We need a sprue picker for small and mid-size injection moulding machines. Our customers' operators still reach in for the sprue, or it drops among the good parts and has to be sorted out. The picker goes into the open mould, takes the sprue, pulls it off along the machine's axis, lifts it out and swings it over a chute. It's a three-axis servo unit in the middle of the price range, about 300 a year.

It has to carry 1 kg and come back to the same point within 0.2 mm. Travel is 800 mm down at 2 m/s and 20 m/s², 400 mm along the machine at 1.2 m/s, and a 100° swing at 100°/s. The deepest sprues sit 550 mm below the top of the fixed platen. On the way out the empty gripper must pass at least 150 mm above that top. Many halls have a crane or ducts overhead, so nothing may stand more than 1.8 m above the platen. Keep it under 70 kg, because the platen carries it. If the power goes, the gripper has to stay up. If something in the vertical drive breaks, nothing may come out of the unit and fall into the mould.

It bolts to the top of the platen, which has four M12 threads in a 76 x 93 mm rectangle. The machine gives us 230 V, air at 6 bar, a fieldbus and a two-channel stop signal, and it wants a two-channel "mould is clear" signal back before it closes. We buy the sprue tongs complete. They mount with two M5 screws 24 mm apart, and the setter must be able to tilt them 10° either way by hand. It all runs inside the machine's guard.

# The design

**What the strokes and the ceiling ask**

Three things set the layout: 800 mm of plunge, 1.8 m of headroom, and a 0.2 mm return at the end of a swinging boom. The hardest moves are the plunge at 20 m/s² and the swing with the arm fully out.

A telescopic arm would stand lower, but it needs a second guide and belt, and both would be accelerated at 20 m/s². A single arm with a 1,020 mm rail covers 800 mm of stroke plus a 166 mm tall carriage. Raised, its top stands 1,625 mm above the platen, so the single arm fits.

For the 400 mm along the machine, the whole boom could slide through the swivel head. Its tail would then stick out up to 400 mm behind the head and sweep round with every swing. I fix the boom and run a carriage along its back. The arm's line lies 160 mm behind the swivel axis and travels from 160 to 560 mm out, so its largest radius is √(560² + 160²) = 582 mm.

**An arm light enough for 20 m/s²**

The arm is a 36 x 40 mm extrusion in 6063-T6, 1,242 mm long. With about 620 mm² of section it weighs 2.1 kg. The same section in steel would weigh 6.1 kg and add 4 x 30 = 120 N to the drive.

Arm, tongs and payload come to about 5.8 kg. Driving them up takes 5.8 x (20 + 9.8) = 173 N plus friction. A 400 W servo with a 3:1 gearhead and a 20-tooth pulley gives 400 x 0.95 / 2 = 190 N at 2 m/s, and 560 N peak. The motor then turns at 3,600 rpm, against a limit of 5,000.

The belt lies in a channel on the arm's front and is clamped at both ends. Two 34 mm rollers lead it round the pulley. They are larger than the pulley because they bend the belt backward.

The tongs slip at about 75 N, which caps the pull on a stuck sprue. With the arm right down that force acts 1,249 mm below the lower ball block. The blocks stand 107 mm apart, so the lower one sees about 950 N against a rating of 6.37 kN. Strength is ample; stiffness is the price. Gripper and payload at 10 m/s² push with 18 N, and the bare profile (I about 108,000 mm⁴) bends 1.5 mm. The controller must wait for that to settle.

**Boom and carriage**

The boom is a 672 mm extrusion with a shelf for the belt, an 8 mm web and a hollow chord behind a size 20 rail. The carriage and all it carries weigh about 12 kg, so 10 m/s² takes some 125 N with friction. A 200 W servo with 5:1 and a 24-tooth pulley gives 0.42 x 5 x 0.95 / 0.0191 = 104 N rated and 310 N peak, and turns at 3,000 rpm for 1.2 m/s.

The vertical motor rides on the carriage. Leaving it at the boom's root would save 2.5 kg there, but its belt would tie the two axes together.

**A swivel without backlash**

At 582 mm, three arcminutes of play in a precise planetary gearhead would be 0.5 mm. So the swivel gets a strain-wave set, 100:1, rated 40 N m and 82 peak. The moving parts have an inertia of about 6.2 kg m², and full speed in 0.25 s takes 6.2 x 7 = 43 N m. The 200 W motor gives 0.64 x 100 = 64 N m before losses.

The motor sits on top and turns with the boom. A steel column, fixed to the pedestal, holds the flexspline still. Inside the pedestal's head, which is 104 mm wide, the 85 mm motor would leave walls of under 10 mm.

A crossed-roller ring carries the tilt. With the arm out and down, weight makes about 75 N m and a stuck sprue another 75 x 1.19 = 89 N m. Together that is about 165 N m, or 2 x 165 / 0.066 = 5.0 kN on the rollers, against 22.3 kN static. A thin bearing under the gear keeps the column's top on the gear's axis. The 30 mm column twists about 2 mrad at peak torque, which is 1.2 mm at the arm. It springs back when the torque goes.

**Stops, and a broken belt**

Every servo axis ends on elastomer dampers. They are rated 11.5 J, except for a larger one at the bottom of the plunge. With the motors' torque off, the swivel brings 9.4 J, the carriage 9 J, and the rising arm 11.6 J less the 0.6 J that its weight takes out. The vertical motor's rotor adds about 2 J unless its brake has closed, and that would exceed the rating, so the upper stop must change before release, and is then to be tested.

The brake holds 1.3 x 3 / 0.0159 = 245 N against a weight of 57 N. If the belt breaks, a lobe on the arm's steel top plate lands on that larger damper, which stands on the carriage. A full drop brings 57 x 0.8 = 46 J, which is all that this damper takes as an emergency stop.

**Gripper end**

The tongs hang on a cranked 5 mm steel blade under a steel flange. Four screws in slots clamp the flange in a folded bracket, and the slots' ends stop the tilt at 10°. Air tube and sensor lead run down inside the arm.

**Processes for 300 a year**

- The pedestal is sand cast in A356, parted on its middle plane, with 1° of draft outside, 2° in the pockets and 3 mm of stock on milled faces. A weldment would need its leg, column and seats jigged every time.
- Beam and arm are extruded, about 200 and 370 m a year. That leaves sawing, slotting, drilling, reaming and tapping.
- Structural plates are milled from sawn blocks; round parts are turned.
- Cabinet, boxes and brackets are lasered and folded from 1.5 and 2 mm steel, with clinch nuts where thin sheet needs a thread.
- The boom's cover is thermoformed ABS, 2.1 mm thick, with faces that lean 3° to leave the tool. I don't expect an injection tool of that length to pay.

Motors, gears, guides, belts, dampers, tongs, regulators and relays are bought.

**Conduits, cabinet and the machine's signals**

The cabinet hangs on the pedestal and holds three regulators, the 24 V supply and two safety relays. On a stop the drives brake first, and 0.3 s later torque and brake supply are cut. A switch on the carriage sees a steel cam only over the last 25 mm of the arm's rise, and its own relay frees the mould.

Two 34 mm conduits cross the swivel to a box on the boom. One of 25 mm goes on to the carriage and one to the arm. A clamp ties these two together but has no stay. They can brush each other and the carriage's box, and late in the swing they lean on the thick pair.

**Assembly and service**

Column, ring, housing, gear and motor go onto the pedestal from above. The beam is dowelled to the housing, then come the carriage drive, the carriage and the arm. The cabinet is screwed to the pedestal from inside, and then takes its panel, which is built aside. Each belt has a jack screw. Grease nipples for the boom's rail sit in the carriage plate. The arm's motor cables and both signal leads unplug in the box on the boom.

**Check against the brief**

The shock absorbers that this list asks for before release are not yet in the model: it still has the short dampers at both ends of the plunge.

- Payload 1 kg: met on a 6 mm sprue; the teeth hold 75 N, and 1 kg at 20 m/s² pulls with 30.
- 800 mm, 2 m/s, 20 m/s²: met; the 0.1 s ramp takes 173 N plus friction and the motor's own inertia, close to the rated 190 but far below the peak of 560.
- 400 mm at 1.2 m/s: met, the carriage runs 400 mm with 0.5 to spare before each buffer, and the motor turns at 3,000 rpm of its 4,500.
- 100° at 100°/s: met; starting uses 43 N m, above the rated 40 but below the peak of 82.
- Return within 0.2 mm: to be tested, after settling. It isn't shown yet: the scatter of gear, belts and guides at the gripper has to be added up first.
- Sprues 550 mm down: met, the grip reaches 612.
- 150 mm over the platen: met, about 175 with the tongs tilted.
- Headroom 1.8 m: met as drawn, 1,625 mm. Whether the longer lower stop fits into the 175 mm left must still be checked.
- Under 70 kg: met, 60.
- Stays up without power: met, the brake holds the arm. The air valve has two coils and stays as it was last switched; one that closes at rest would open the tongs and drop a sprue that they hold. If the air goes too, their spring still opens them. That is still to be solved: a check valve between filter regulator and gripper valve must hold the pressure, and isn't in the model yet.
- Broken drive: missed, and to be tested once the stop is changed. The damper has no margin, and a belt that breaks during a fast descent brings over 50 J, more than its rating. The lobe also pries at the top plate's four M4 screws: in a full drop the nearest one takes about 7 kN, roughly what breaks an M4 of class 8.8. Before release the lower damper must give way to a shock absorber with a far longer stroke, soft enough for these screws and the swivel bearing; it costs a longer arm and some headroom. Beside the 75 N m of weight, the bearing leaves it (740 - 75) / 0.54 = 1,230 N, so 52 J need 52 / (1,230 - 57) = 44 mm even at a constant force. Its type and place have to be worked out, and with them the arm's length, rail, belt and load on the drive.
- Swivel bearing under end-stop blows: missed, as it is overloaded by these sums, and to be tested. A full drop ends at about 2 x 46 / 0.012 = 7.7 kN, over half a metre from the swivel axis, which makes some 4 kN m. The upper stop at full speed makes 1.2 or more. The ring's static rating allows 22.3 x 0.066 / 2 = 0.74 kN m. The boom's inertia takes part of the blow, but the ring may be dented and must be checked afterwards. Before release the upper stop needs a shock absorber with a longer stroke too. With the rotor it takes 13 J, and at 740 / 0.55 = 1.3 kN that is 10 mm even at a constant force, so a real one needs more. Its stroke has to be worked out, and a place for its longer body.
- M12 pattern, tongs' screws, 10° tilt, supplies and signals: met. The foot has four 13.5 mm holes at 76 x 93 mm, the blade two M5 clearance holes 24 mm apart, and the slots end at 10° either way once a key has loosened their screws. One connector takes 230 V, fieldbus and signals, the filter regulator takes the 6 bar, and stop and "mould is clear" have two channels each.
- Price: not costed; the bought parts must be quoted and the made ones calculated.
- Conduit wear: to be tested; if they chafe, the clamp on the thin pair needs a stay to the boom.

design.py (build123d, millimetres) builds the pieces and their assembly, and ends with product, the parts list, where each made piece names the folder of its shop programs. Its other words: bodies: what moves as one, the first standing still; joins: how the copies of a body hold; joints: a tree, each at 0 in the pose drawn; stops: copies that meet at the end of a range; loops: pins that close a linkage; couples: gears, screws, belts and cables; springs: their two ends; cables: drawn only; order: each copy with the way it comes from, and how far; show: about six seconds of the product at work; stands: false if it is held, hung or bolted down; mounted: what a wall, door or bench holds; along: threaded on before the wire is fixed; part_of: the larger machine; yearly: how many are made in a year; spec: the ratings, loads, sizes and flows of such a product; drives: what moves each axis; tools: tool points with their payload; unit: two parts of one bought reducer or screw; tolerances: datums, sizes and fits that matter, by piece. Part 1 of 5:

FILE: design.py
"""Three-axis servo sprue picker: B swivels the boom, X runs along it, Y plunges the arm."""
import functools
import itertools
import math

from build123d import *


# ---- Axes. The swivel axis is z; heights count from the top of the platen, on which the foot stands.
B_RANGE, X_STROKE, Y_STROKE = 100, 400, 800
BOOM_Z = 685  # middle of the boom; heights on boom and carriage count from here
ARM_Y = 160  # the arm's line, behind the swivel axis
X_INNER = -160  # the arm, nearest to the platen
ARM_X, FLANGE_Z = -520, -62  # gripper flange as the picker stands; heights on the arm count from here
Y_DOWN = 415  # stroke that is left below that
OVERTRAVEL = 0.5  # from the end of a stroke to its buffer
TILT, TILT_Z = 10, 7

# ---- Screws and fits
PITCH = {3: 0.5, 4: 0.7, 5: 0.8, 6: 1.0}
CLEARANCE = {3: 3.4, 4: 4.5, 5: 5.5, 6: 6.6}
COUNTERBORE = {3: 6.5, 4: 8, 5: 10, 6: 11}
CAP_HEAD = {3: 5.5, 4: 7, 5: 8.5, 6: 10, 8: 13}
SUNK_HEAD = 2.24  # ISO 10642 head, in diameters
CLOSE_SLIP, SLIP, WIDE_SLIP = 0.01, 0.03, 0.06  # a pilot is so much under its bore
LEAD_IN = 0.5
DOWEL, DOWEL_POSITION = 6, 0.018  # holes that take a pair of dowels lie in a zone of this diameter
CLINCH = {3: (4.2, 6.3, 1.5), 4: (5.4, 7.9, 2), 5: (6.4, 8.7, 2)}  # hardened self-clinching nuts, for every thread in thin sheet: hole, body, height

# ---- End stops: elastomer profile dampers, each on its own M6 screw
DAMPER = dict(d=22, foot=18, length=19, stroke=10)
CATCH = dict(d=28, foot=22, length=26, stroke=12)
DAMPER_SCREW, DAMPER_WASHER, LONG_SCREW = 7, (6.4, 18, 1.6), 12


def circle_of(radius, count, start=0, centre=(0, 0)):
    angles = [math.radians(start + 360 * k / count) for k in range(count)]
    return [(centre[0] + radius * math.cos(a), centre[1] + radius * math.sin(a)) for a in angles]


def grid_of(across, along):
    return [(a, b) for a in across for b in along]


def about(middle, pitch, count=2):
    return [middle + pitch * (k - (count - 1) / 2) for k in range(count)]


# ---- Pedestal; outlines are (y, z)
PEDESTAL_W, PEDESTAL_H, HEAD_Z, HEAD_FRONT, FOOT_T = 104, 575, 550, -62, 26
PEDESTAL_STOCK = 3  # machining stock on foot, head and cabinet seat
KNEE_Z, HEEL_Y, TOE_Y, COLUMN_DEPTH = 244, 68, 233, 114
PEDESTAL_BACK = [(TOE_Y, FOOT_T, 4), (191, FOOT_T, 6), (COLUMN_DEPTH, 296, 60), (COLUMN_DEPTH, 522, 20)]
HEAD_BACK, HEAD_BEVEL = 62, 22
POCKET_DEPTH = 28
POCKETS = [[(19, 317, 12), (99, 317, 12), (99, 512, 20), (66, 545, 20), (19, 545, 12)],
           [(86, FOOT_T, 10), (174, FOOT_T, 14), (103, 276, 25), (26, 299, 14), (19, 244, 30)]]
WINDOWS = [[(35, 323), (85, 323), (85, 407), (35, 407)], [(93, 32), (157, 32), (114, 180), (53, 164)]]
FOOT_HOLE, FOOT_HOLES = 13.5, grid_of((-38, 38), (123, 216))  # clearance for M12 screws into the platen
FOOT_SEAT_Z, FOOT_SEAT_X, FOOT_SEAT = 23, 24.5, (38, 17, 6)  # flats for their washers: level, inner edge; the cut's length, height and corner
CABINET_SCREWS = grid_of((-12, 36), (285, 505))  # (x, z)
BRACKET_SCREWS = [(10, 520), (10, 300), (50, 115)]

# ---- Swivel: bolted crossed roller bearing 35 x 95 x 15 and strain wave set 20
RING_BORE, RING_OD, RING_W, RING_RACE, RING_SINK, RING_Z = 35, 95, 15, 66, 4.4, 573
STOP_ANGLE = 270 - B_RANGE / 2  # where the stop block stands on the outer ring
RING_OUTER_SCREWS, RING_INNER_SCREWS = circle_of(41.5, 8, STOP_ANGLE - 22.5), circle_of(22.5, 8)
SPLINE_OD, SPLINE_W, SPLINE_PD, SPLINE_Z = 70, 7.5, 50.8, 748
FLEX_DEPTH, FLEX_BOSS, FLEX_BORE, FLEX_BOSS_T, WAVE_HUB, WAVE_H, WAVE_BORE = 21.3, 32, 16, 4.3, 21, 12.2, 9
SPLINE_SCREWS, FLEX_SCREWS, B_RATIO = circle_of(31, 12, 15), circle_of(12, 8), 100
COLUMN_Z, COLUMN_FLANGE, COLUMN_FLANGE_T, COLUMN_D, COLUMN_PILOT = 561, 66, 6, 30, 3
SHIM_T = 0.15  # with a friction shim the flexspline's eight M3 hold 165 N m, twice the peak; bare they would slip at 50
COLUMN_L = SPLINE_Z - FLEX_DEPTH - SHIM_T - COLUMN_Z
COLUMN_SCREWS, COLUMN_DOWEL = circle_of(24, 6, 30), circle_of(24, 1, 60)
CLAMP_RING_T = 3
HOUSING_W, HOUSING_FRONT, HOUSING_BACK, HOUSING_BEVEL, HOUSING_TOP = 113, -61.5, 46, 21, 72
RING_TOP = RING_Z + RING_W - BOOM_Z
HOUSING_FOOT, LEDGE_Y, LEDGE_TOP, RING_SCREW_SEAT = RING_TOP + 6, 64, -72, RING_TOP + 28
CUP_D, CUP_DEPTH, CUP_FLANGE_T, CUP_ROOM, TOP_FLANGE_D = 76, 52, 6, 53, 106
HOUSING_ROOM = (62, 108)  # diameter and depth of the bore under the cup
CUP_SEAT = SPLINE_Z - BOOM_Z - HOUSING_TOP
SEAL_OD, SEAL_W, SEAL_Z = 47, 7, -42
STEADY_OD, STEADY_W, STEADY_Z, STEADY_LIP = 42, 7, -49.5, 38.5  # a second bearing, in the cup, keeps the column's top on the gear's axis when the boom tilts the ring
O_RING, O_CORD, O_GROOVE = 73, 1.5, (2.1, 1.15)
MOTOR_FLANGE_T, FLANGE_SINK, FLANGE_SCREWS = 12, 5.5, circle_of(43, 6)
B_MOTOR_Z = HOUSING_TOP + CUP_FLANGE_T + MOTOR_FLANGE_T
STOP_R, STOP_Z, STOP_SPLAY, STOP_SET = 41, 19, 30, 11  # the dampers stand back to back, each so far behind a radius that is splayed from the block's middle
STOP_RIM, STOP_BASE_T, STOP_BASE_SPLAY, STOP_SPIGOT = (67, 105), 5, 32, (7.9, 3.5)
HUB_D, ANVIL_Y, ANVIL_TOP, ANVIL_R = 56, 3, RING_TOP + 34, 6.5  # the housing is cut away in front of the faces that meet the dampers
SHEET, BEND_R = 1.5, 1.5
GREEN_Z, GREEN_BACK, GREEN_SCREWS = (-107, 65), 30, [(18, -85), (18, 35)]

# ---- Servo motors and planetary gearheads: frame, length, hole circle, spigot, screw, shaft
SERVO = {"B": dict(side=85, corner=10, flange=8, stator=44, brake=0, encoder=33, circle=90, spigot=70, screw=5, shaft=9, reach=27, rotor=42),
         "X": dict(side=40, corner=3, flange=5, stator=92, brake=0, encoder=26, circle=46, spigot=30, screw=3, shaft=8, reach=20, rotor=18),
         "Y": dict(side=60, corner=4, flange=6, stator=64, brake=33, encoder=25, circle=70, spigot=50, screw=4, shaft=14, reach=24, rotor=28)}
GEARHEAD = {"X": dict(d=50, nose=30, ring=30, adapter=18, circle=44, spigot=35, screw=4, ratio=5),
            "Y": dict(d=60, nose=18, ring=18, adapter=24, circle=52, spigot=40, screw=5, ratio=3)}
SPIGOT_H, OUTPUT_D, OUTPUT_L, HUB_GAP = 3, 12, 35, 9

# ---- Belts: HTD 5M, 15 wide
BELT_PITCH, BELT_W, BELT_BACK, BELT_LAND, BELT_TOOTH = 5, 15, 1.17, 0.57, 1.94
PULLEY = {"X": dict(teeth=24, flange=42, hub=27), "Y": dict(teeth=20, flange=36, hub=25)}
PULLEY_R = {axis: pulley["teeth"] * BELT_PITCH / (2 * math.pi) for axis, pulley in PULLEY.items()}
PULLEY_L, PULLEY_HUB_L, PULLEY_RIM = 28, 8, 1.5
BED_W, BED_L, BED_TAIL, BED_T, CLAMP_T, BED_GROOVE = 28, 30, 15, 6, 8, (18.6, 3.6, 2.2)
CLAMP_SCREWS, BED_SLOT, BED_TRAVEL = grid_of((-11, 11), (-10, 10)), (BED_L + BED_TAIL) / 2, 6.5
BED_SLOTS = about(0, 13)  # a key reaches their screws on either side of the jack screw
BELT_GRIP = BELT_BACK + BELT_LAND - 0.1  # a clamp seats on its bed, and squeezes the belt by 0.1
ROLLER_D, ROLLER_L = 34, 20  # the rollers bend the Y belt backward, so they are larger than its pulley
BEARING_BORE, BEARING_OD, BEARING_W = 10, 19, 5  # 6800
SLEEVE_PILOT, SLEEVE_PILOT_L, SLEEVE_COLLAR, SLEEVE_COLLAR_T, SPACER_L = 9, 3, 13, 2, 8
SLEEVE_BORE, SPACER_BORE = 6.2, 10.2
IDLER_FOOT, IDLER_FOOT_T, IDLER_SLOT = 18, 1.5, (CLEARANCE[6] + 8, CLEARANCE[6])  # the idler's sleeve stands on 165 mm2 round the slot
STACK_L = SLEEVE_COLLAR_T + 2 * BEARING_W + SPACER_L
ROLLER_MID = 11  # belt's middle above the face that a sleeve stands on

# ---- Boom
COVER_T, COVER_HALF, COVER_FACE, COVER_R = 2.1, 74, 43, 5
COVER_WASHER, COVER_SQUEEZE = (4.2, 8, 1), 0.15  # rubber under the screw heads takes up the formed wall's scatter
COVER_DRAFT = 3  # top and underside lean so that the cover leaves its tool
COVER_TIP, COVER_ROOT, COVER_BACK = -650, -59, 117
COVER_PLAN = [(COVER_TIP, 70), (-622, 42), (-91, 0), (COVER_ROOT, -27)]  # the front, seen from above
BEAM_TIP, BEAM_ROOT, WEB_T, SHELF_Z, SHELF_T, SHELF_BACK, END_PLATE_T = -614, 58, 8, 44, 6, 104, 8
ROOT_PLATE_T, ROOT_BACK, ROOT_MAST, ROOT_WINDOW = 12, 160, (110, 145), ((54, 136), (-26, 38))
RAIL_Y, RAIL_Z, CHORD_TOP, BEAM_SOLE = 92, -48, -27, (74, 95)
BEAM_END_SCREWS = [(51.5, 38), (51.5, -26.5), (87, RAIL_Z)]
BEAM_SCREWS, BEAM_DOWELS = grid_of((-42, 42), (-13, 5, 23)), [(-20, -15), (20, -15)]
COVER_SOLE_SCREWS, COVER_SOLE_Y, COVER_TIP_Y = about(-318, 240, 3), 87, 108
RAIL_20 = dict(width=20, height=17.5, waist=14.6, pitch=60, hole=6, head=9.5, sink=8.5, top=30, gap=4.6, block=(77.5, 50.5, 44), holes=(36, 32), thread=(5, 6), port=32)
RAIL_15 = dict(width=15, height=10, waist=12.6, pitch=40, hole=3.5, head=6, sink=4.5, top=16, gap=4, block=(58.8, 43.4, 32), holes=(25, 25), thread=(3, 4), nipple=12.8)  # both guides: catalogue sizes
BUFFER_Y = 123
X_BLOCKS = (71, 151)  # from the arm's line, clear of the Y rollers
X_RAIL_ENDS = (-545, 45)  # it runs on past the blocks when a buffer is squeezed home
X_RAIL_SCREWS = [(x, RAIL_Z) for x in about(sum(X_RAIL_ENDS) / 2, RAIL_20["pitch"], 10)]
PLATE_FRONT, PLATE_T = RAIL_Y + RAIL_20["top"], 11
X_DRIVE_Y, X_BELT_Z, IDLER_X = round(PLATE_FRONT - CLAMP_T - BELT_BACK - PULLEY_R["X"], 2), SHELF_Z + ROLLER_MID, -587.5
SEAT_UNDER, SEAT_TOP, SEAT_SCREWS = 74.5, 82, [(-44, 62), (44, 62), (44, 96)]
SEAT_DOWELS = [(-22, 63), (44, 79)]  # they take the belt's pull
TENSIONER_X, TENSIONER_W, TENSIONER_T = (-608, -582), 20, 12  # 3.5 of travel is left; the belt needs 1.5
JACK_SCREW = [(X_DRIVE_Y, SHELF_Z - SHELF_T - TENSIONER_T / 2)]

# ---- Carriage; x counts from the arm's line
PLATE_BACK, PLATE_X, PLATE_Z, PLATE_SHOULDER = PLATE_FRONT + PLATE_T, (-55, 107), (-77, 89), 76
STRIKER_T, STRIKER_W, STRIKER_H, TAIL_TOP = 8, 21, 44, -22  # a striker on each end of the plate's lower part meets an X buffer
STRIKER_REACH = DAMPER["length"] + OVERTRAVEL + STRIKER_T
TAIL_X = (BEAM_TIP + STRIKER_REACH - X_INNER + X_STROKE, BEAM_ROOT - STRIKER_REACH - X_INNER)
STRIKER_SCREWS = about(0, 27)
X_NIPPLES = [(x + RAIL_20["port"], RAIL_Z) for x in X_BLOCKS]  # over the blocks' grease ports
ARM_W, ARM_D = 36, 40
GUIDE_X, GUIDE_T, GUIDE_BACK, GUIDE_LET_IN = ARM_W / 2 + RAIL_15["top"], 12, 194, 2
Y_BLOCKS = (PLATE_Z[0] + RAIL_15["block"][0] / 2, PLATE_Z[1] - RAIL_15["block"][0] / 2)
X_BLOCK_SCREWS = [p for x in X_BLOCKS for p in grid_of(about(x, RAIL_20["holes"][0]), about(RAIL_Z, RAIL_20["holes"][1]))]
Y_BLOCK_SCREWS = [p for z in Y_BLOCKS for p in grid_of(about(ARM_Y, RAIL_15["holes"][1]), about(z, RAIL_15["holes"][0]))]
GUIDE_SCREWS = [(GUIDE_X + GUIDE_T / 2, z) for z in (-46, -10, 24, 60)]
Y_BUFFER = (GUIDE_X + GUIDE_T / 2, GUIDE_BACK - 10)  # under the guide plate
Y_CATCH, CATCH_SEAT_D = (33, PLATE_FRONT + PLATE_T / 2), 25  # on the carriage plate
CHANNEL = (BED_W + 0.5, 2)
BED_Y = -ARM_D / 2 + CHANNEL[1] - BED_T  # toothed face of a belt bed on the arm
Y_BELT_Y = ARM_Y + BED_Y - BELT_LAND
Y_DRIVE_Y, Y_DRIVE_Z, ROLLER_PITCH = 86, 6, 43
ROLLERS = [(round(Y_BELT_Y - BELT_BACK - ROLLER_D / 2, 2), z) for z in about(Y_DRIVE_Z, ROLLER_PITCH)]
Y_MOUNT_T, Y_MOUNT_LET_IN = 16, 6
Y_MOUNT_SCREWS = [(ROLLER_MID + Y_MOUNT_T / 2, z) for z in about(Y_DRIVE_Z, 15)]
X_CLAMP_X, X_BLOCK_SINK, CLAMP_NOTCH = 72.5, 6.2, 32
SWITCH_X, SWITCH_SCREWS = (-53, -23), [(x, PLATE_FRONT + PLATE_T / 2) for x in (-45, -31)]  # its face stands 3 from the cam

# ---- Arm; x and y count from its line
BRACKET_W, BRACKET_H, BRACKET_T, INNER_H, END_T = 50, 40, 2, 28, 10
ARM_FOOT, ARM_TOP = BRACKET_H + END_T, 1292
ARM_PORTS = grid_of((-13.5, 13.5), (-13.5, 13.5))
CARRIAGE_Z = BOOM_Z - FLANGE_Z
Y_RAIL_ENDS = (265, 1285)  # it runs on past the blocks when a buffer is squeezed home
Y_RAIL_SCREWS = [(0, z) for z in about(sum(Y_RAIL_ENDS) / 2, RAIL_15["pitch"], 26)]
CATCH_SEAT_H = ARM_TOP - Y_DOWN - OVERTRAVEL - CATCH["length"] - CARRIAGE_Z - PLATE_Z[1]
DOG_TOP = CARRIAGE_Z + PLATE_Z[0] - DAMPER_WASHER[2] - DAMPER["length"] - OVERTRAVEL - (Y_STROKE - Y_DOWN)
DOG_T, DOG_H, DOG_NOSE_T = 10, 46, 12
DOG_SCREWS = [(ARM_PORTS[-1][1], z) for z in about(DOG_TOP - 29, 18)]
ANCHORS = (85, 1255)  # middles of the belt clamps
BED_SCREWS = [(x, z) for z in (ANCHORS[0] - BED_SLOT - BED_TRAVEL / 2, ANCHORS[1] + BED_SLOT) for x in BED_SLOTS]  # the lower bed bears on its slots' ends; the upper one is set
BELT_JACK = [(0, BED_Y - BELT_GRIP - CLAMP_T / 2)]
CAM_Z, CAM_Y, CAM_T, CAM_SCREWS = (227, 482), (-19.5, 4.5), 2, [(-13.5, z) for z in (245, 464)]
SPARE_THREADS = [(ARM_PORTS[-1][1], z) for z in (90, 1060, 1250)]  # for ties and flags; screws shut them, behind the switch's face
BLOCK_PLAY, BLOCK_LEAD_IN = 0.4, 0.8  # the flange swings free in the folded and painted bracket until the screws draw the legs in
BLOCK_W, BLOCK_T, EAR_H = BRACKET_W - 2 * BRACKET_T - BLOCK_PLAY, 10, 13
TILT_SCREWS = [(x, TILT_Z) for x in about(0, 20)]
TILT_PIVOT, PIVOT_HOLE = [(0, TILT_Z)], 4.2  # a set screw in the rear ear centres the flange while it is set, and screws out to free it
BLADE_SCREWS, LOBES, LOBE_R = grid_of((-12, 12), (-12, 12)), circle_of(10, 4, 90), 5.25
SENSOR_SOCKET, FITTINGS = LOBES[0], LOBES[1:]  # one lobe holds the sensor's M8 socket, the others air fittings
AIR_WAY, SOCKET_HOLE = FITTINGS[1], 8.2
BLADE_L, BLADE_W, BLADE_T, BLADE_X, BLADE_KINK, BLADE_CRANK, BLADE_R = 110, 40, 5, -15, -55.5, 15, 4
BLADE_HOLES = [(5.5, -12, 8.5), (5.5, 12, 8.5), (4.5, 0, 8.5), (4.5, 0, 19.5)]  # diameter, y, height above the tip
BLADE_THREADS, BLADE_TIE_Z = [(y, 29.5 - BLADE_L) for y in about(0, 10)], -31
BLADE_TIE_WAY = (-math.cos(math.radians(BLADE_CRANK)), 0, -math.sin(math.radians(BLADE_CRANK)))
LEAD_HOLE, LEAD_BORE = 5.5, 4  # a grommet lines the hole that the tube passes
TONGS_SCREWS = [(y, z - BLADE_L) for d, y, z in BLADE_HOLES[:2]]
TONGS_T, TONGS_W, TONGS_TOP, TONGS_FOOT, JAW_TIP, JAW_SWING = 24, 40, -58, -115, -143, 12
TONGS_X, JAW_PIVOT, WEDGE_PIN_Z, PISTON_D, PISTON_STROKE, TONGS_PORT = BLADE_X - TONGS_T / 2, (9, -111), -91.5, 20, 9, (-6, -14)
SPRING_SEATS, TONGS_CAP = (-84, -69.5), 16  # inside the tongs
JAW_TOE, JAW_TEETH, TOOTH_PITCH, TOOTH_DEPTH = 5, 7, 2, 0.8  # the faces stand parallel on a 6 mm sprue and toe in on a thinner one; their teeth hook upward

# ---- Twin clamps DIN 3015-3, groups 3 and 5, for the conduits; an M8 bolt draws each shut under a cover plate
THIN_CLAMP = dict(width=67, height=37, pitch=36, bore=25, cover=65)
THICK_CLAMP = dict(width=106, height=53, pitch=56, bore=34.4, cover=102)
TWIN_L, TWIN_HOLE, TWIN_COVER_T = 30, 9, 3

# ---- Cabinet; its own coordinates start at the lower back corner on the left
CABINET_AT, CABINET_W, CABINET_D, CABINET_H, LIP_W, DOOR_RIM = (-45, 0, KNEE_Z), 312, 158.5, 303, 24, 14
DOOR_SCREWS, DOOR_RIM_SCREWS = [(12, z) for z in (49, 251)], [(-CABINET_D + 7, z) for z in (49, 251)]
FANS, FAN_SIDE, FAN_T, FAN_PITCH = [(-50, 266), (-110.5, 266)], 60, 25, 50
VENT_ROWS, VENT_W, VENT_PITCH = (32, 48, 52, 52, 48, 32), 5, 9
FAN_SCREWS = [(y + s * FAN_PITCH / 2, z + s * FAN_PITCH / 2) for y, z in FANS for s in (-1, 1)]
ROOF_AT, ROOF_TURN, ROOF_LEAN, ROOF_GROMMET = (219, -100), -45, 25, (46, 40)  # the thick conduits leave the roof side by side, and lean toward its corner
PANEL_Y, PANEL_T, PANEL_SCREWS = -10, 2, grid_of((40, 292), (21, 282))
REGULATORS, REGULATOR_Z, REGULATOR = about(112, 50, 3), 170, (42, 100, 110)
REGULATOR_SCREWS = grid_of(REGULATORS, about(REGULATOR_Z, REGULATOR[2] + 26))
DIN_Z, DIN_X, DIN_SCREWS = 55, (30, 285), [(38, 55), (277, 55)]  # TH 35 rail
BOARD, BOARD_AT = (90, 70, 1.6), (245, 150)
BOARD_HOLES = grid_of(about(0, BOARD[0] - 10), about(0, BOARD[1] - 10))
BOARD_PLUGS = dict(zip(("supply", "rear fan", "logic", "front fan", "relay", "brake command", "release", "brake", "valve command", "valve"), grid_of(about(0, 14, 5), about(0, 54))))
RESISTOR_AT, RESISTOR_SCREWS = (240, 250), [(x, 250) for x in about(240, 76)]
PLUG_AT = (224, -72)
PLUG_SCREWS = grid_of(about(PLUG_AT[0], 32), about(PLUG_AT[1], 70))  # heavy-duty housing, size 6 B
BACK_GROMMET, EARTH_STUD, DOOR_STUD = (200, 210), (290, -125), (150, 40)
RATING_PLATE = (-75, 154, 70, 110, 0.8)
REAR_Y, REAR_T, REAR_LAP, REAR_X, REAR_LAP_X = 92, 2, -24, 155, 182  # bracket, valve and filter stay within 185 of the swivel axis, inside the arm's sweep
REAR_ROOF_SCREWS = [(x, -13) for x in (90, 168)]
GUSSET_W, GUSSET_TIP, GUSSET_FOOT, GUSSET_FLANGE, GUSSET_BOLT = 110, -75, 24, (18, 58), 38  # flange and bolt count along the conduits
GUSSET_SCREWS = grid_of((-66, -46), about(0, 84))
VALVE_AT, FILTER_AT, REAR_GROMMET = (120, 452), (92, 340), (112, 518)  # on the bracket's outer face
VALVE_HOLES, FILTER_HOLES = [(x, 9) for x in about(0, 35)], [(x, 0) for x in about(0, 52)]
VALVE_SCREWS, FILTER_SCREWS = ([(at[0] + x, at[1] + z) for x, z in holes] for at, holes in ((VALVE_AT, VALVE_HOLES), (FILTER_AT, FILTER_HOLES)))

# ---- Conduit boxes: depth off their wall, width, height; conduits: outside diameter, thread, hexagon, sleeve
HEAD_BOX, CARRIAGE_BOX, ARM_BOX, BOX_LIP = (68, 188, 118), (56, 58, 140), (56, 52, 64), 14
HEAD_BOX_AT, CARRIAGE_BOX_AT, ARM_BOX_Z = (BEAM_ROOT + ROOT_PLATE_T, 96, 37), (GUIDE_X + GUIDE_T, 171, 10), 712
HEAD_GLANDS = (30, 78, 124, 164)
HEAD_BOX_SCREWS, CARRIAGE_BOX_SCREWS, ARM_BOX_SCREWS = [(56, 68), (120, 54), (120, 132), (152, 95)], [(ARM_Y - 2, 30), (ARM_Y - 2, 80)], grid_of((-13.5, 13.5), (ARM_BOX_Z + 32,))
HEAD_GROMMETS = [(24, 110), (94, 99)]
GROMMET, SMALL_GROMMET, ARM_GROMMET = (20, 15), (6, 4), (14, 10)  # hole and bore
THICK, THIN = dict(d=34, thread=32, flats=41, sleeve=42, high=38), dict(d=25, thread=25, flats=30, sleeve=32, high=34)
THIN_CLAMP_AT, THIN_CLAMP_LEAN = (40, sum(HEAD_GLANDS[2:]) / 2, 292), 30  # it rides on the two thin conduits and sways with them, so that their loops fall back from the arm
HEAD_PLUGS_AT, HEAD_PLUG_WAYS, HEAD_PLUG_ROWS = (HEAD_BOX[0] / 2 - 2, 28), dict(zip(("sensor", "Y power", "Y encoder", "switch"), about(0, 13, 4))), about(0, 28)
HEAD_PLUGS, HEAD_PLUG_SCREWS = (54, 44, 16, 30), [(x, 0) for x in about(0, 26)]  # the block's length, width and height, and its plugs' height
LEAD_PLUG, LEAD_PLUG_SCREWS = (18, 14, 18, 14), [(x, 0) for x in about(0, 10)]  # likewise
SWITCH_PLUG_AT, SENSOR_PLUG_AT = (14, -19), (39, -8.5)
GLAND, GLAND_BORES = dict(thread=20, flats=24, high=20), list(zip((6, 5), about(0, 7)))  # grips both Y cables where they leave the carriage box


# ---------------------------------------------------------------- features
UP = (Align.CENTER, Align.CENTER, Align.MIN)
DOWN = (Align.CENTER, Align.CENTER, Align.MAX)
CUT = Mode.SUBTRACT
WAYS = {"+x": (1, 0, 0), "-x": (-1, 0, 0), "+y": (0, 1, 0), "-y": (0, -1, 0), "+z": (0, 0, 1), "-z": (0, 0, -1)}


def spots(way, level, points):
    """Places on the face that looks that way at that level; points give the other two coordinates."""
    k = "xyz".index(way[1])
    return [Plane((*p[:k], level, *p[k:]), z_dir=WAYS[way]).location for p in points]


def outline(plane, corners, radius=0):
    """A polygon; a corner's third number is its radius."""
    with BuildSketch(plane) as sketch:
        Polygon(*[c[:2] for c in corners], align=None)
        for c in corners:
            if r := (c[2] if len(c) > 2 else radius):
                fillet(sketch.vertices().sort_by_distance((*c[:2], 0))[0], r)
    return sketch.sketch


def prism(axis, start, end, corners, radius=0, mode=Mode.ADD):
    """An outline drawn along an axis; its corners give the other two coordinates."""
    plane = {"x": Plane.YZ.offset(start), "y": Plane.XZ.offset(-start), "z": Plane.XY.offset(start)}[axis]
    extrude(outline(plane, corners, radius), amount=end - start, dir=WAYS["+" + axis], mode=mode)


def rectangle(across, along):
    return [(across[0], along[0]), (across[1], along[0]), (across[1], along[1]), (across[0], along[1])]


def octagon(width, height, corner):
    a, b = width / 2, height / 2
    return [(a, corner - b), (a, b - corner), (a - corner, b), (corner - a, b), (-a, b - corner), (-a, corner - b), (corner - a, -b), (a - corner, -b)]


def block(x, y, z, mode=Mode.ADD):
    with Locations((sum(x) / 2, sum(y) / 2, sum(z) / 2)):
        Box(abs(x[1] - x[0]), abs(y[1] - y[0]), abs(z[1] - z[0]), mode=mode)


def rod(diameter, start, end, at=(0, 0), mode=Mode.ADD):
    with Locations((*at, min(start, end))):
        Cylinder(diameter / 2, abs(end - start), align=UP, mode=mode)


def turned(profile):
    """A body of revolution about z from (diameter, z); a third number chamfers that corner."""
    with BuildSketch(Plane.XZ) as sketch:
        Polygon(*[(c[0] / 2, c[1]) for c in profile], align=None)
        for c in profile:
            if len(c) > 2:
                chamfer(sketch.vertices().sort_by_distance((c[0] / 2, c[1], 0))[0], c[2])
    revolve(sketch.sketch, Axis.Z)


def boss(places, diameter, height):
    with Locations(*places):
        Cylinder(diameter / 2, height, align=UP)


def drilled(places, diameter, depth, lead_in=0):
    with Locations(*places):
        Cylinder(diameter / 2, depth, align=DOWN, mode=CUT)
        if lead_in:
            Cone(diameter / 2, diameter / 2 + lead_in, lead_in, align=DOWN, mode=CUT)


def tapped(places, size, depth):
    """A blind thread, with its core hole 2.5 pitches deeper."""
    drilled(places, size, depth)
    drilled(places, size - PITCH[size], depth + 2.5 * PITCH[size])


def counterbored(places, size, sink, depth):
    drilled(places, CLEARANCE[size], depth)
    drilled(places, COUNTERBORE[size], sink)


def countersunk(places, size, depth):
    drilled(places, CLEARANCE[size], depth, (SUNK_HEAD * size - CLEARANCE[size]) / 2)


def slotted(places, length, width, depth, angle=0):
    with BuildSketch(*[Plane(p) for p in places]) as sketch:
        SlotOverall(length, width, rotation=angle)
    extrude(sketch.sketch, amount=-depth, mode=CUT)


def beside(line, distance):
    """The polyline that runs at a distance to the left of line."""
    normals = [Vector(a[1] - b[1], b[0] - a[0]).normalized() for a, b in zip(line, line[1:])]
    mitres = [(a + b) / (1 + a.dot(b)) for a, b in zip(normals[:1] + normals, normals + normals[-1:])]
    return [(p[0] + distance * m.X, p[1] + distance * m.Y) for p, m in zip(line, mitres)]


def folded(axis, start, end, line, thickness=SHEET, radius=BEND_R):
    """Sheet bent along line, with the metal to its left and that inside radius."""
    lefts = [(b[0] - a[0]) * (c[1] - b[1]) > (b[1] - a[1]) * (c[0] - b[0]) for a, b, c in zip(line, line[1:], line[2:])]
    near = [0, *(radius + thickness * left for left in lefts), 0]
    far = [0, *(radius + thickness * (not left) for left in lefts), 0]
    prism(axis, start, end, [(*p, r) for p, r in zip(line, near)] + [(*p, r) for p, r in zip(beside(line, thickness), far)][::-1])


# ---------------------------------------------------------------- pedestal and swivel
def pedestal_casting():
    """As poured: parted at x = 0, with stock on the faces that are milled."""
    stock, half = PEDESTAL_STOCK, PEDESTAL_W / 2
    side = [(HEEL_Y, -stock), (TOE_Y, -stock), *PEDESTAL_BACK, (HEAD_BACK - stock, PEDESTAL_H + stock), (HEAD_FRONT, PEDESTAL_H + stock),
            (HEAD_FRONT, HEAD_Z - stock, 4), (-stock, HEAD_Z - stock, 4), (-stock, KNEE_Z + 3 * stock, 20), (HEEL_Y, FOOT_T, 20)]
    with BuildPart() as casting:
        extrude(outline(Plane.YZ, side), amount=half, dir=WAYS["+x"], taper=1)
        prism("z", HEAD_Z - 2 * stock, PEDESTAL_H + stock, [(half - HEAD_BEVEL - 2, HEAD_FRONT - 2), (half + 2, HEAD_FRONT - 2), (half + 2, HEAD_FRONT + HEAD_BEVEL + 2)], mode=CUT)
        for pocket in POCKETS:
            extrude(outline(Plane.YZ.offset(half), pocket), amount=POCKET_DEPTH, dir=WAYS["-x"], taper=2, mode=CUT)
        floors = casting.faces().filter_by(Plane.YZ).filter_by(lambda face: abs(face.center().X - half + POCKET_DEPTH) < 0.01)
        fillet(floors.edges(), 3)
        for window in WINDOWS:
            extrude(outline(Plane.YZ.offset(half - POCKET_DEPTH + 4), window, 12), amount=half - POCKET_DEPTH + 4, dir=WAYS["-x"], taper=2, mode=CUT)
        mirror(about=Plane.YZ)
    return casting.part


def foot_seat(y):
    return rectangle(about(y, FOOT_SEAT[0]), (FOOT_SEAT_Z, FOOT_SEAT_Z + FOOT_SEAT[1]))


def make_pedestal():
    half, seat = PEDESTAL_W / 2, COLUMN_Z
    with BuildPart() as pedestal:
        add(pedestal_casting())
        block((-half, half), (HEAD_FRONT, TOE_Y), (0, PEDESTAL_H), Mode.INTERSECT)
        block((-half, half), (HEAD_FRONT, 0), (KNEE_Z, HEAD_Z), CUT)  # the cabinet's seat
        axis = spots("+z", PEDESTAL_H, [(0, 0)])
        drilled(axis, RING_OD, PEDESTAL_H - RING_Z, LEAD_IN)  # bearing seat H7
        drilled(axis, RING_RACE + 6, PEDESTAL_H - RING_Z + 1)
        drilled(spots("+z", RING_Z - 1, [(0, 0)]), COLUMN_FLANGE, RING_Z - 1 - seat, LEAD_IN)
        for x, y in FOOT_HOLES:
            prism("x", *sorted(math.copysign(v, x) for v in (FOOT_SEAT_X, half)), foot_seat(y), FOOT_SEAT[2], CUT)
        tapped(spots("+z", RING_Z, RING_OUTER_SCREWS), 4, 12)
        tapped(spots("+z", seat, COLUMN_SCREWS), 5, 12)
        drilled(spots("+z", seat, COLUMN_DOWEL), DOWEL, 9)
        drilled(spots("-z", 0, FOOT_HOLES), FOOT_HOLE, FOOT_T + 4)
        tapped(spots("-y", 0, CABINET_SCREWS), 6, 13)
        tapped(spots("+x", half, BRACKET_SCREWS), 6, 13)
    return pedestal.part


def make_torque_column():  # holds the flexspline still
    top = COLUMN_L + COLUMN_PILOT
    with BuildPart() as column:
        turned([(0, 0), (COLUMN_FLANGE - SLIP, 0, LEAD_IN), (COLUMN_FLANGE - SLIP, COLUMN_FLANGE_T, LEAD_IN), (COLUMN_D, COLUMN_FLANGE_T), (COLUMN_D, COLUMN_L - 2.5),
                (COLUMN_D - 1.6, COLUMN_L), (FLEX_BORE - CLOSE_SLIP, COLUMN_L), (FLEX_BORE - CLOSE_SLIP, top, LEAD_IN), (0, top)])
        drilled(spots("-z", 0, COLUMN_SCREWS), CLEARANCE[5], COLUMN_FLANGE_T)
        drilled(spots("-z", 0, COLUMN_DOWEL), DOWEL, COLUMN_FLANGE_T)
        tapped(spots("+z", COLUMN_L, FLEX_SCREWS), 3, 8)
    return column.part


def housing_front(grow, back):
    """The swivel head seen from above, from its left back corner round the front."""
    half, front, bevel = HOUSING_W / 2, HOUSING_FRONT, HOUSING_BEVEL
    return beside([(-half, back), (-half, front + bevel), (bevel - half, front), (half - bevel, front), (half, front + bevel), (half, back)], -grow)


def make_swivel_housing():
    line, top, floor = housing_front(0, LEDGE_Y), spots("+z", HOUSING_TOP, [(0, 0)]), HOUSING_TOP - HOUSING_ROOM[1]
    with BuildSketch(Plane.XY.offset(HOUSING_FOOT)) as stop_room:
        Polygon(*rectangle(about(0, 2 * HOUSING_W), (2 * HOUSING_FRONT, ANVIL_Y)), align=None)
        Circle(HUB_D / 2, mode=CUT)
        fillet(stop_room.vertices().sort_by_distance((0, 0, 0))[:2], ANVIL_R)
    with BuildPart() as housing:
        prism("z", HOUSING_FOOT, HOUSING_TOP, line, 2)
        block(about(0, HOUSING_W), (HOUSING_BACK, LEDGE_Y), (LEDGE_TOP, HOUSING_TOP), CUT)  # the beam's seat
        extrude(stop_room.sketch, amount=ANVIL_TOP - HOUSING_FOOT, mode=CUT)
        rod(HUB_D, RING_TOP, HOUSING_FOOT)
        rod(RING_BORE - SLIP, RING_TOP - 3, RING_TOP)
        chamfer(housing.edges().group_by(Axis.Z)[0], 0.3)
        drilled(top, CUP_D, CUP_DEPTH + 2, LEAD_IN)
        drilled(top, *HOUSING_ROOM)
        drilled(top, COLUMN_D + 1, HOUSING_TOP - RING_TOP + 3)
        counterbored(spots("+z", floor, RING_INNER_SCREWS), 4, floor - RING_SCREW_SEAT, floor - RING_TOP)
        tapped(spots("+z", HOUSING_TOP, FLANGE_SCREWS), 5, 14)
        tapped(spots("+y", HOUSING_BACK, BEAM_SCREWS), 6, 14)
        drilled(spots("+y", HOUSING_BACK, BEAM_DOWELS), DOWEL, 9)
        for way, side in (("+x", 1), ("-x", -1)):
            tapped(spots(way, side * HOUSING_W / 2, GREEN_SCREWS), 4, 8)
    return housing.part


STOP_SCREWS = RING_OUTER_SCREWS[:2]
STOP_BLOCK_HOLES = [tuple(Vector(p).rotate(Axis.Z, -STOP_ANGLE))[:2] for p in STOP_SCREWS]
STOP_SEATS = [Rot(0, 0, side * STOP_SPLAY) * spots(way, -side * STOP_SET, [(STOP_R, STOP_Z)])[0] for side, way in ((-1, "-y"), (1, "+y"))]


def rim_sector(splay, behind=0):
    """The part of the stop block's rim that lies so far behind two splayed radii."""
    apex, reach = behind / math.sin(math.radians(splay)), STOP_RIM[1]
    with BuildSketch() as sector:
        Circle(STOP_RIM[1] / 2)
        Circle(STOP_RIM[0] / 2, mode=CUT)
        Polygon((apex, 0), *[(apex + reach, side * reach * math.tan(math.radians(splay))) for side in (-1, 1)], align=None, mode=Mode.INTERSECT)
    return sector.sketch


def make_swivel_stop_block():  # two spigots in the outer ring's counterbores take the blow; it comes off once the green cover is off
    with BuildPart() as stop:
        extrude(rim_sector(STOP_BASE_SPLAY), amount=STOP_BASE_T)
        extrude(rim_sector(STOP_SPLAY, STOP_SET), amount=STOP_Z + DAMPER["foot"] / 2 + 1)
        boss(spots("-z", 0, STOP_BLOCK_HOLES), *STOP_SPIGOT)
        countersunk(spots("+z", STOP_BASE_T, STOP_BLOCK_HOLES), 4, STOP_BASE_T + STOP_SPIGOT[1])
        tapped(STOP_SEATS, 6, DAMPER_SCREW + 2)
    return stop.part


def make_reducer_cup():  # circular spline, shaft seal and steady bearing have their seats from one chucking
    with BuildPart() as cup:
        turned([(STEADY_LIP, -CUP_DEPTH), (CUP_D - SLIP, -CUP_DEPTH, 1), (CUP_D - SLIP, 0), (TOP_FLANGE_D, 0, LEAD_IN), (TOP_FLANGE_D, CUP_FLANGE_T, LEAD_IN),
                (SPLINE_OD, CUP_FLANGE_T, LEAD_IN), (SPLINE_OD, CUP_SEAT), (CUP_ROOM, CUP_SEAT, LEAD_IN), (CUP_ROOM, SEAL_Z + SEAL_W + 2),
                (SEAL_OD, SEAL_Z + SEAL_W + 2, 1), (SEAL_OD, SEAL_Z), (STEADY_OD - 0.01, SEAL_Z, 0.3), (STEADY_OD - 0.01, STEADY_Z), (STEADY_LIP, STEADY_Z)])
        with BuildSketch(Plane.XY.offset(CUP_FLANGE_T)):
            Circle((O_RING + O_CORD + O_GROOVE[0]) / 2)
            Circle((O_RING + O_CORD - O_GROOVE[0]) / 2, mode=CUT)
        extrude(amount=-O_GROOVE[1], mode=CUT)
        tapped(spots("+z", CUP_SEAT, SPLINE_SCREWS), 3, 8)
        drilled(spots("+z", CUP_FLANGE_T, FLANGE_SCREWS), CLEARANCE[5], CUP_FLANGE_T)
    return cup.part


def make_clamp_ring():  # spreads the flexspline's screws
    with BuildPart() as ring:
        turned([(FLEX_BORE, 0), (FLEX_BOSS, 0, LEAD_IN), (FLEX_BOSS, CLAMP_RING_T, 0.3), (FLEX_BORE, CLAMP_RING_T, 0.3)])
        drilled(spots("+z", CLAMP_RING_T, FLEX_SCREWS), CLEARANCE[3], CLAMP_RING_T)
    return ring.part


def motor_screws(axis):
    return circle_of(SERVO[axis]["circle"] / 2, 4, 45)


def make_motor_flange():
    top, recess = MOTOR_FLANGE_T, MOTOR_FLANGE_T - SPIGOT_H - 0.5
    with BuildPart() as flange:
        turned([(CUP_ROOM, -3), (SPLINE_OD - WIDE_SLIP, -3, LEAD_IN), (SPLINE_OD - WIDE_SLIP, 0), (TOP_FLANGE_D, 0, LEAD_IN), (TOP_FLANGE_D, top, 1),
                (SERVO["B"]["spigot"], top, LEAD_IN), (SERVO["B"]["spigot"], recess), (CUP_ROOM, recess, LEAD_IN)])
        counterbored(spots("+z", top, FLANGE_SCREWS), 5, FLANGE_SINK, top)
        drilled(spots("+z", top, motor_screws("B")), 5, top)
    return flange.part


def make_swivel_cover():
    with BuildPart() as cover:
        folded("z", *GREEN_Z, housing_front(SHEET, GREEN_BACK))
        drilled(spots("+x", HOUSING_W, GREEN_SCREWS), CLEARANCE[4], 2 * HOUSING_W)
    return cover.part


# ---------------------------------------------------------------- boom
def cover_height(y, inset=COVER_T):
    """Half the boom cover's height at y; inside it, unless inset is 0."""
    return COVER_HALF - inset - (COVER_BACK - y) * math.tan(math.radians(COVER_DRAFT))


def cover_spots(side, points, inset=0):
    """Places on the cover's top (side 1) or underside (-1), square to its draft."""
    lean = math.radians(COVER_DRAFT)
    normal = Vector(0, -math.sin(lean), side * math.cos(lean))
    return [Plane(Vector(x, y, side * cover_height(y, COVER_T)) + normal * (COVER_T - inset), z_dir=normal).location for x, y in points]


def cover_form(wall, margin):
    """The boom's outer form less wall, run on past the back and root edges by margin: a faceted core, grown by the edge radius."""
    back, root, tall, inset = COVER_BACK + margin, COVER_ROOT + margin, COVER_HALF + margin, COVER_R
    tip, nose, knee, flare = beside(COVER_PLAN, inset)
    face = COVER_FACE - inset * math.tan(math.radians(22.5))
    with BuildPart() as form:
        for toward, reach in ((nose, knee[0] - COVER_TIP), (flare, root - knee[0])):  # bevelled section, along the boom and out to the head
            way = Vector(toward[0] - knee[0], toward[1] - knee[1])
            section = [(knee[1], -face), (knee[1], face), (knee[1] + tall - face, tall), (2 * back, tall), (2 * back, -tall), (knee[1] + tall - face, -tall)]
            extrude(outline(Plane.YZ.offset(knee[0]), section), amount=reach * way.length / abs(way.X), dir=way.normalized())
        prism("x", COVER_TIP, root, [(y, s * cover_height(y, inset)) for y, s in ((-back, -1), (back, -1), (back, 1), (-back, 1))], mode=Mode.INTERSECT)
        lean = math.tan(math.radians(COVER_DRAFT))
        end = [(COVER_TIP + inset - (back - COVER_BACK) * lean, back), (COVER_TIP + inset + (COVER_BACK - tip[1]) * lean, tip[1]), (nose[0] + 30, nose[1] - 33)]
        prism("z", -tall, tall, end + [(nose[0] + 30, -back), (root, -back), (root, back)], mode=Mode.INTERSECT)
        offset(amount=COVER_R - wall, kind=Kind.ARC)
    return form.part


def make_boom_cover():
    with BuildPart() as cover:
        add(cover_form(0, 6))
        add(cover_form(COVER_T, 10), mode=CUT)
        block((COVER_TIP - 1, COVER_ROOT), (-COVER_BACK, COVER_BACK), about(0, 2 * COVER_HALF + 2), Mode.INTERSECT)
        drilled(COVER_SCREWS, CLEARANCE[4], 2 * COVER_T)
    return cover.part


COVER_TIP_SCREWS = [(BEAM_TIP - END_PLATE_T / 2, COVER_TIP_Y)]
COVER_BEAM_SCREWS = [(x, COVER_SOLE_Y) for x in COVER_SOLE_SCREWS]
COVER_SCREWS = cover_spots(1, COVER_TIP_SCREWS) + cover_spots(-1, COVER_TIP_SCREWS + COVER_BEAM_SCREWS)
BEAM_FRONT, BEAM_WEB = HOUSING_BACK, HOUSING_BACK + WEB_T
BEAM_SECTION = [(BEAM_FRONT, SHELF_Z - 3), (BEAM_FRONT, -42, 3), (BEAM_SOLE[0], -cover_height(BEAM_SOLE[0]), 3), (BEAM_SOLE[1], -cover_height(BEAM_SOLE[1])),
                (BEAM_SOLE[1], RAIL_Z - RAIL_20["width"] / 2, 0), (RAIL_Y, RAIL_Z - RAIL_20["width"] / 2, 0), (RAIL_Y, CHORD_TOP), (BEAM_WEB + 5, CHORD_TOP), (BEAM_WEB, CHORD_TOP + 5),
                (BEAM_WEB, SHELF_Z - SHELF_T - 5), (BEAM_WEB + 5, SHELF_Z - SHELF_T), (SHELF_BACK - 3, SHELF_Z - SHELF_T), (SHELF_BACK, SHELF_Z - SHELF_T + 3), (SHELF_BACK, SHELF_Z), (BEAM_FRONT + 3, SHELF_Z)]
BEAM_HOLLOW = [(52, -32), (52, -40), (74, -62), (82, -62), (82, -32)]


def make_boom_beam():  # an extrusion: shelf for the belt, web, and a hollow chord behind the rail
    with BuildPart() as beam:
        prism("x", BEAM_TIP, BEAM_ROOT, BEAM_SECTION, 1)
        prism("x", BEAM_TIP, BEAM_ROOT, BEAM_HOLLOW, 2, CUT)
        drilled(spots("+y", RAIL_Y, X_RAIL_SCREWS), 5, 10)
        countersunk(spots("+y", BEAM_WEB, BEAM_SCREWS), 6, WEB_T)
        drilled(spots("+y", BEAM_WEB, BEAM_DOWELS), DOWEL, WEB_T)
        drilled(spots("+z", SHELF_Z, SEAT_SCREWS), 4, SHELF_T)
        drilled(spots("+z", SHELF_Z, SEAT_DOWELS), DOWEL, SHELF_T)
        slotted(spots("+z", SHELF_Z, [(IDLER_X, X_DRIVE_Y)]), *IDLER_SLOT, SHELF_T)
        tapped(spots("-x", BEAM_TIP, BEAM_END_SCREWS) + spots("+x", BEAM_ROOT, BEAM_END_SCREWS), 5, 14.5)
        tapped(cover_spots(-1, COVER_BEAM_SCREWS, COVER_T), 4, 7.5)
    return beam.part


def make_tip_plate():  # closes the beam, and carries buffer, jack screw and cover
    edge = [(COVER_BACK, cover_height(COVER_BACK)), (76, cover_height(76)), (BEAM_FRONT, 41)]
    back = BUFFER_Y + DAMPER["d"] / 2
    ear = [(back, RAIL_Z - 10, 4), (back, RAIL_Z + 10, 4), (COVER_BACK, RAIL_Z + 20, 8)]
    with BuildPart() as plate:
        prism("x", -END_PLATE_T, 0, edge + [(y, -z) for y, z in edge[::-1]] + ear, 2)
        drilled(spots("+x", 0, BEAM_END_SCREWS + JACK_SCREW), CLEARANCE[5], END_PLATE_T)
        drilled(spots("+x", 0, [(BUFFER_Y, RAIL_Z)]), 6, END_PLATE_T)
        for side in (1, -1):
            tapped(cover_spots(side, [(-END_PLATE_T / 2, COVER_TIP_Y)], COVER_T), 4, 7.5)
    return plate.part


def make_root_plate():  # closes the beam and carries buffer and head box; the Y encoder dips into its window
    front, sole, (mast, top), t = BEAM_FRONT - 2, -70, ROOT_MAST, ROOT_PLATE_T
    with BuildPart() as plate:
        prism("x", 0, t, [(front, SEAT_TOP), (front, -42), (72, sole), (ROOT_BACK - 20, sole), (ROOT_BACK, sole + 20), (ROOT_BACK, top), (mast, top), (mast, SEAT_TOP, 7)], 4)
        prism("x", 0, t, rectangle(*ROOT_WINDOW), 12, CUT)
        counterbored(spots("+x", t, BEAM_END_SCREWS), 5, 5, t)
        drilled(spots("+x", t, HEAD_BOX_SCREWS), 5, t)
        drilled(spots("+x", t, [(BUFFER_Y, RAIL_Z)]), 6, t)
    return plate.part


def gearhead_screws(axis, centre=(0, 0)):
    return circle_of(GEARHEAD[axis]["circle"] / 2, 4, 45, centre)


def make_drive_seat():  # bridges the X pulley, and laps over the cover's root
    x, y, leg = (COVER_ROOT - 8, BEAM_ROOT), (55, 120), 69
    with BuildPart() as seat:
        prism("z", SEAT_UNDER, SEAT_TOP, rectangle(x, y), 3)
        prism("z", SHELF_Z, SEAT_UNDER, [(-54, y[0], 0), (x[1], y[0]), (x[1], SHELF_BACK, 0), (30, SHELF_BACK), (30, leg, 7), (-54, leg)], 3)
        drilled(spots("-z", SEAT_UNDER, [(0, X_DRIVE_Y)]), GEARHEAD["X"]["spigot"], SEAT_TOP - SEAT_UNDER)
        drilled(spots("+z", SEAT_TOP, [(0, X_DRIVE_Y)]), GEARHEAD["X"]["spigot"], 1, LEAD_IN)
        countersunk(spots("-z", SEAT_UNDER, gearhead_screws("X", (0, X_DRIVE_Y))), 4, SEAT_TOP - SEAT_UNDER)
        counterbored(spots("+z", SEAT_TOP, SEAT_SCREWS), 4, 9, SEAT_TOP - SHELF_Z)
        drilled(spots("-z", SHELF_Z, SEAT_DOWELS), DOWEL, 8)
    return seat.part


def make_tensioner():  # nut of the idler's screw; the jack screw draws it to the tip
    x = [v - IDLER_X for v in TENSIONER_X]
    with BuildPart() as tensioner:
        prism("z", -TENSIONER_T, 0, rectangle(x, about(0, TENSIONER_W)), 1)
        drilled(spots("+z", 0, [(0, 0)]), 6, TENSIONER_T)
        tapped(spots("-x", x[0], [(0, -TENSIONER_T / 2)]), 5, 11)
    return tensioner.part


ROLLER_BORE = [(BEARING_OD - 0.01, ROLLER_L, 0.3), (BEARING_OD - 0.01, ROLLER_L - BEARING_W - 1), (BEARING_OD - 2, ROLLER_L - BEARING_W - 1),
               (BEARING_OD - 2, BEARING_W + 1), (BEARING_OD - 0.01, BEARING_W + 1), (BEARING_OD - 0.01, 0, 0.3)]


def make_roller():
    with BuildPart() as roller:
        turned([(ROLLER_D, 0, LEAD_IN), (ROLLER_D, ROLLER_L, LEAD_IN), *ROLLER_BORE])
    return roller.part


SLEEVE_TOP = [(SLEEVE_COLLAR, SLEEVE_COLLAR_T), (BEARING_BORE, SLEEVE_COLLAR_T), (BEARING_BORE, STACK_L - 0.3, 0.3), (SLEEVE_BORE, STACK_L - 0.3)]


def make_roller_sleeve():
    with BuildPart() as sleeve:
        turned([(SLEEVE_BORE, -SLEEVE_PILOT_L), (SLEEVE_PILOT - SLIP, -SLEEVE_PILOT_L, 0.3), (SLEEVE_PILOT - SLIP, 0), (SLEEVE_COLLAR, 0), *SLEEVE_TOP])
    return sleeve.part


def make_idler_sleeve():  # its wide foot bridges the tensioning slot
    with BuildPart() as sleeve:
        turned([(SLEEVE_BORE, 0), (IDLER_FOOT, 0), (IDLER_FOOT, IDLER_FOOT_T), (SLEEVE_COLLAR, IDLER_FOOT_T), *SLEEVE_TOP])
    return sleeve.part

def make_bearing_spacer():  # between the inner rings
    with BuildPart() as spacer:
        turned(rectangle((SPACER_BORE, SLEEVE_COLLAR), (0, SPACER_L)))
    return spacer.part


def make_belt_bed():  # toothed face on z = 0, the belt along y
    with BuildPart() as bed:
        prism("z", -BED_T, 0, rectangle(about(0, BED_W), (-BED_L / 2, BED_L / 2 + BED_TAIL)), 2)
        slotted(spots("+z", 0, [(0, y) for y in about(0, BELT_PITCH, 6)]), *BED_GROOVE)
        drilled(spots("+z", 0, CLAMP_SCREWS), 3, BED_T)
        slotted(spots("+z", 0, [(x, BED_SLOT) for x in BED_SLOTS]), BED_TRAVEL + 4, CLEARANCE[4], BED_T, 90)
    return bed.part


def make_belt_clamp():
    with BuildPart() as clamp:
        prism("z", -BELT_GRIP, CLAMP_T, rectangle(about(0, BED_W), about(0, BED_L)), 2)
        block(about(0, BELT_W + 0.1), about(0, BED_L), (-BELT_GRIP, 0), CUT)
        drilled(spots("+z", CLAMP_T, CLAMP_SCREWS), CLEARANCE[3], CLAMP_T + BELT_GRIP)
        tapped(spots("+y", BED_L / 2, [(0, CLAMP_T / 2)]), 4, 15)  # for a jack screw
    return clamp.part


# ---------------------------------------------------------------- carriage
X_CLAMP_SCREWS = [(X_CLAMP_X + along, X_BELT_Z + across) for across, along in CLAMP_SCREWS]


def make_carriage_plate():
    (left, right), (low, high), z = PLATE_X, PLATE_Z, Y_DRIVE_Z
    notch, tall, short = BED_W / 2 + 2, (ROLLER_PITCH + ROLLER_D) / 2 + 2, ROLLER_PITCH / 2 + 9
    with BuildPart() as plate:
        prism("y", PLATE_FRONT, PLATE_BACK, [(left, TAIL_TOP), (TAIL_X[0], TAIL_TOP), (TAIL_X[0], low), (TAIL_X[1], low), (TAIL_X[1], TAIL_TOP), (right, TAIL_TOP, 10), (right, 30),
                                              (PLATE_SHOULDER + 14, high - 14), (PLATE_SHOULDER, high), (notch, high, 1), (notch, high - CLAMP_NOTCH, 5),
                                              (-notch, high - CLAMP_NOTCH, 5), (-notch, high, 1), (left, high)], 4)
        prism("y", PLATE_FRONT, PLATE_BACK, [(ROLLER_MID + 1, z - tall), (ROLLER_MID + 1, z + tall), (-ROLLER_MID, z + tall), (-18, z + short), (-18, z - short), (-ROLLER_MID, z - tall)], 3.5, CUT)
        prism("y", PLATE_FRONT, PLATE_FRONT + Y_MOUNT_LET_IN, rectangle((0, ROLLER_MID + Y_MOUNT_T), about(z, GEARHEAD["Y"]["d"] + 7)), 3.5, CUT)
        block((GUIDE_X, GUIDE_X + GUIDE_T + 0.1), (PLATE_BACK - GUIDE_LET_IN, PLATE_BACK), PLATE_Z, CUT)
        counterbored(spots("+y", PLATE_BACK, X_BLOCK_SCREWS), 5, X_BLOCK_SINK, PLATE_T)
        counterbored(spots("+y", PLATE_BACK, X_CLAMP_SCREWS), 3, 5, PLATE_T)
        countersunk(spots("+y", PLATE_BACK, Y_MOUNT_SCREWS), 5, PLATE_T)
        counterbored(spots("-y", PLATE_FRONT, GUIDE_SCREWS), 5, 5.2, PLATE_T)
        drilled(spots("+y", PLATE_BACK, X_NIPPLES), 6, PLATE_T)
        tapped(spots("+z", high, SWITCH_SCREWS), 3, 7)
        tapped(spots("+z", high, [Y_CATCH]), 6, LONG_SCREW + 2)
        for way, x in zip(("-x", "+x"), TAIL_X):
            tapped(spots(way, x, [(PLATE_FRONT + PLATE_T / 2, RAIL_Z + z) for z in STRIKER_SCREWS]), 4, 10)
    return plate.part


def make_x_striker():  # lies on z = 0, flush with the carriage plate's back
    with BuildPart() as striker:
        prism("z", 0, STRIKER_T, rectangle(about(0, STRIKER_H), (PLATE_T / 2 - STRIKER_W, PLATE_T / 2)), 2)
        counterbored(spots("+z", STRIKER_T, [(x, 0) for x in STRIKER_SCREWS]), 4, 4.2, STRIKER_T)
    return striker.part


def make_catch_seat():  # gives the catch buffer's foot a whole seat on the plate's edge
    with BuildPart() as seat:
        turned([(CLEARANCE[6], 0), (CATCH_SEAT_D, 0, LEAD_IN), (CATCH_SEAT_D, CATCH_SEAT_H, LEAD_IN), (CLEARANCE[6], CATCH_SEAT_H)])
    return seat.part


def make_guide_plate():  # carries the Y blocks
    front, far = PLATE_BACK - GUIDE_LET_IN, GUIDE_X + GUIDE_T
    with BuildPart() as guide:
        prism("x", GUIDE_X, far, rectangle((front, GUIDE_BACK), PLATE_Z), 1)
        counterbored(spots("+x", far, Y_BLOCK_SCREWS), 3, 3.2, GUIDE_T)
        drilled(spots("+x", far, CARRIAGE_BOX_SCREWS), 5, GUIDE_T)
        tapped(spots("-y", front, GUIDE_SCREWS), 5, 10)
        tapped(spots("-z", PLATE_Z[0], [Y_BUFFER]), 6, LONG_SCREW)
    return guide.part


def make_drive_mount():  # carries the Y gearhead and both rollers
    near, far, half = ROLLER_MID, ROLLER_MID + Y_MOUNT_T, GEARHEAD["Y"]["d"] / 2
    back = PLATE_FRONT + Y_MOUNT_LET_IN
    edge = [(back, half), (Y_DRIVE_Y - half + 8, half), (Y_DRIVE_Y - half, half - 8)]
    with BuildPart() as mount:
        prism("x", near, far, [(y, Y_DRIVE_Z + z) for y, z in edge] + [(y, Y_DRIVE_Z - z) for y, z in edge[::-1]], 1)
        drilled(spots("+x", far, [(Y_DRIVE_Y, Y_DRIVE_Z)]), GEARHEAD["Y"]["spigot"], Y_MOUNT_T, LEAD_IN)
        block((near, near + 6), about(Y_DRIVE_Y, 8), (Y_DRIVE_Z, Y_DRIVE_Z + half), CUT)  # lets a key reach the pulley's set screw
        counterbored(spots("-x", near, gearhead_screws("Y", (Y_DRIVE_Y, Y_DRIVE_Z))), 5, 8, Y_MOUNT_T)
        drilled(spots("-x", near, ROLLERS), 6, Y_MOUNT_T)
        drilled(spots("-x", near, ROLLERS), SLEEVE_PILOT, SLEEVE_PILOT_L + 0.5)
        tapped(spots("+y", back, Y_MOUNT_SCREWS), 5, 13)
    return mount.part


# ---------------------------------------------------------------- arm
ARM_SECTION = [(-ARM_W / 2, -ARM_D / 2, 1.5), (-CHANNEL[0] / 2, -ARM_D / 2), (-CHANNEL[0] / 2, CHANNEL[1] - ARM_D / 2, 0.2), (CHANNEL[0] / 2, CHANNEL[1] - ARM_D / 2, 0.2),
               (CHANNEL[0] / 2, -ARM_D / 2), (ARM_W / 2, -ARM_D / 2, 1.5), (ARM_W / 2, ARM_D / 2, 2), (-ARM_W / 2, ARM_D / 2, 2)]
ARM_WALL = 2.5
ARM_HOLLOW = [(-9.5, -13), (9.5, -13), (9.5, -9.5, 2), (13, -9.5), (13, 9.5), (9.5, 9.5, 2), (9.5, ARM_D / 2 - ARM_WALL), (-9.5, ARM_D / 2 - ARM_WALL), (-9.5, 9.5, 2),
              (ARM_WALL - ARM_W / 2, 9.5), (ARM_WALL - ARM_W / 2, -9.5), (-9.5, -9.5, 2)]
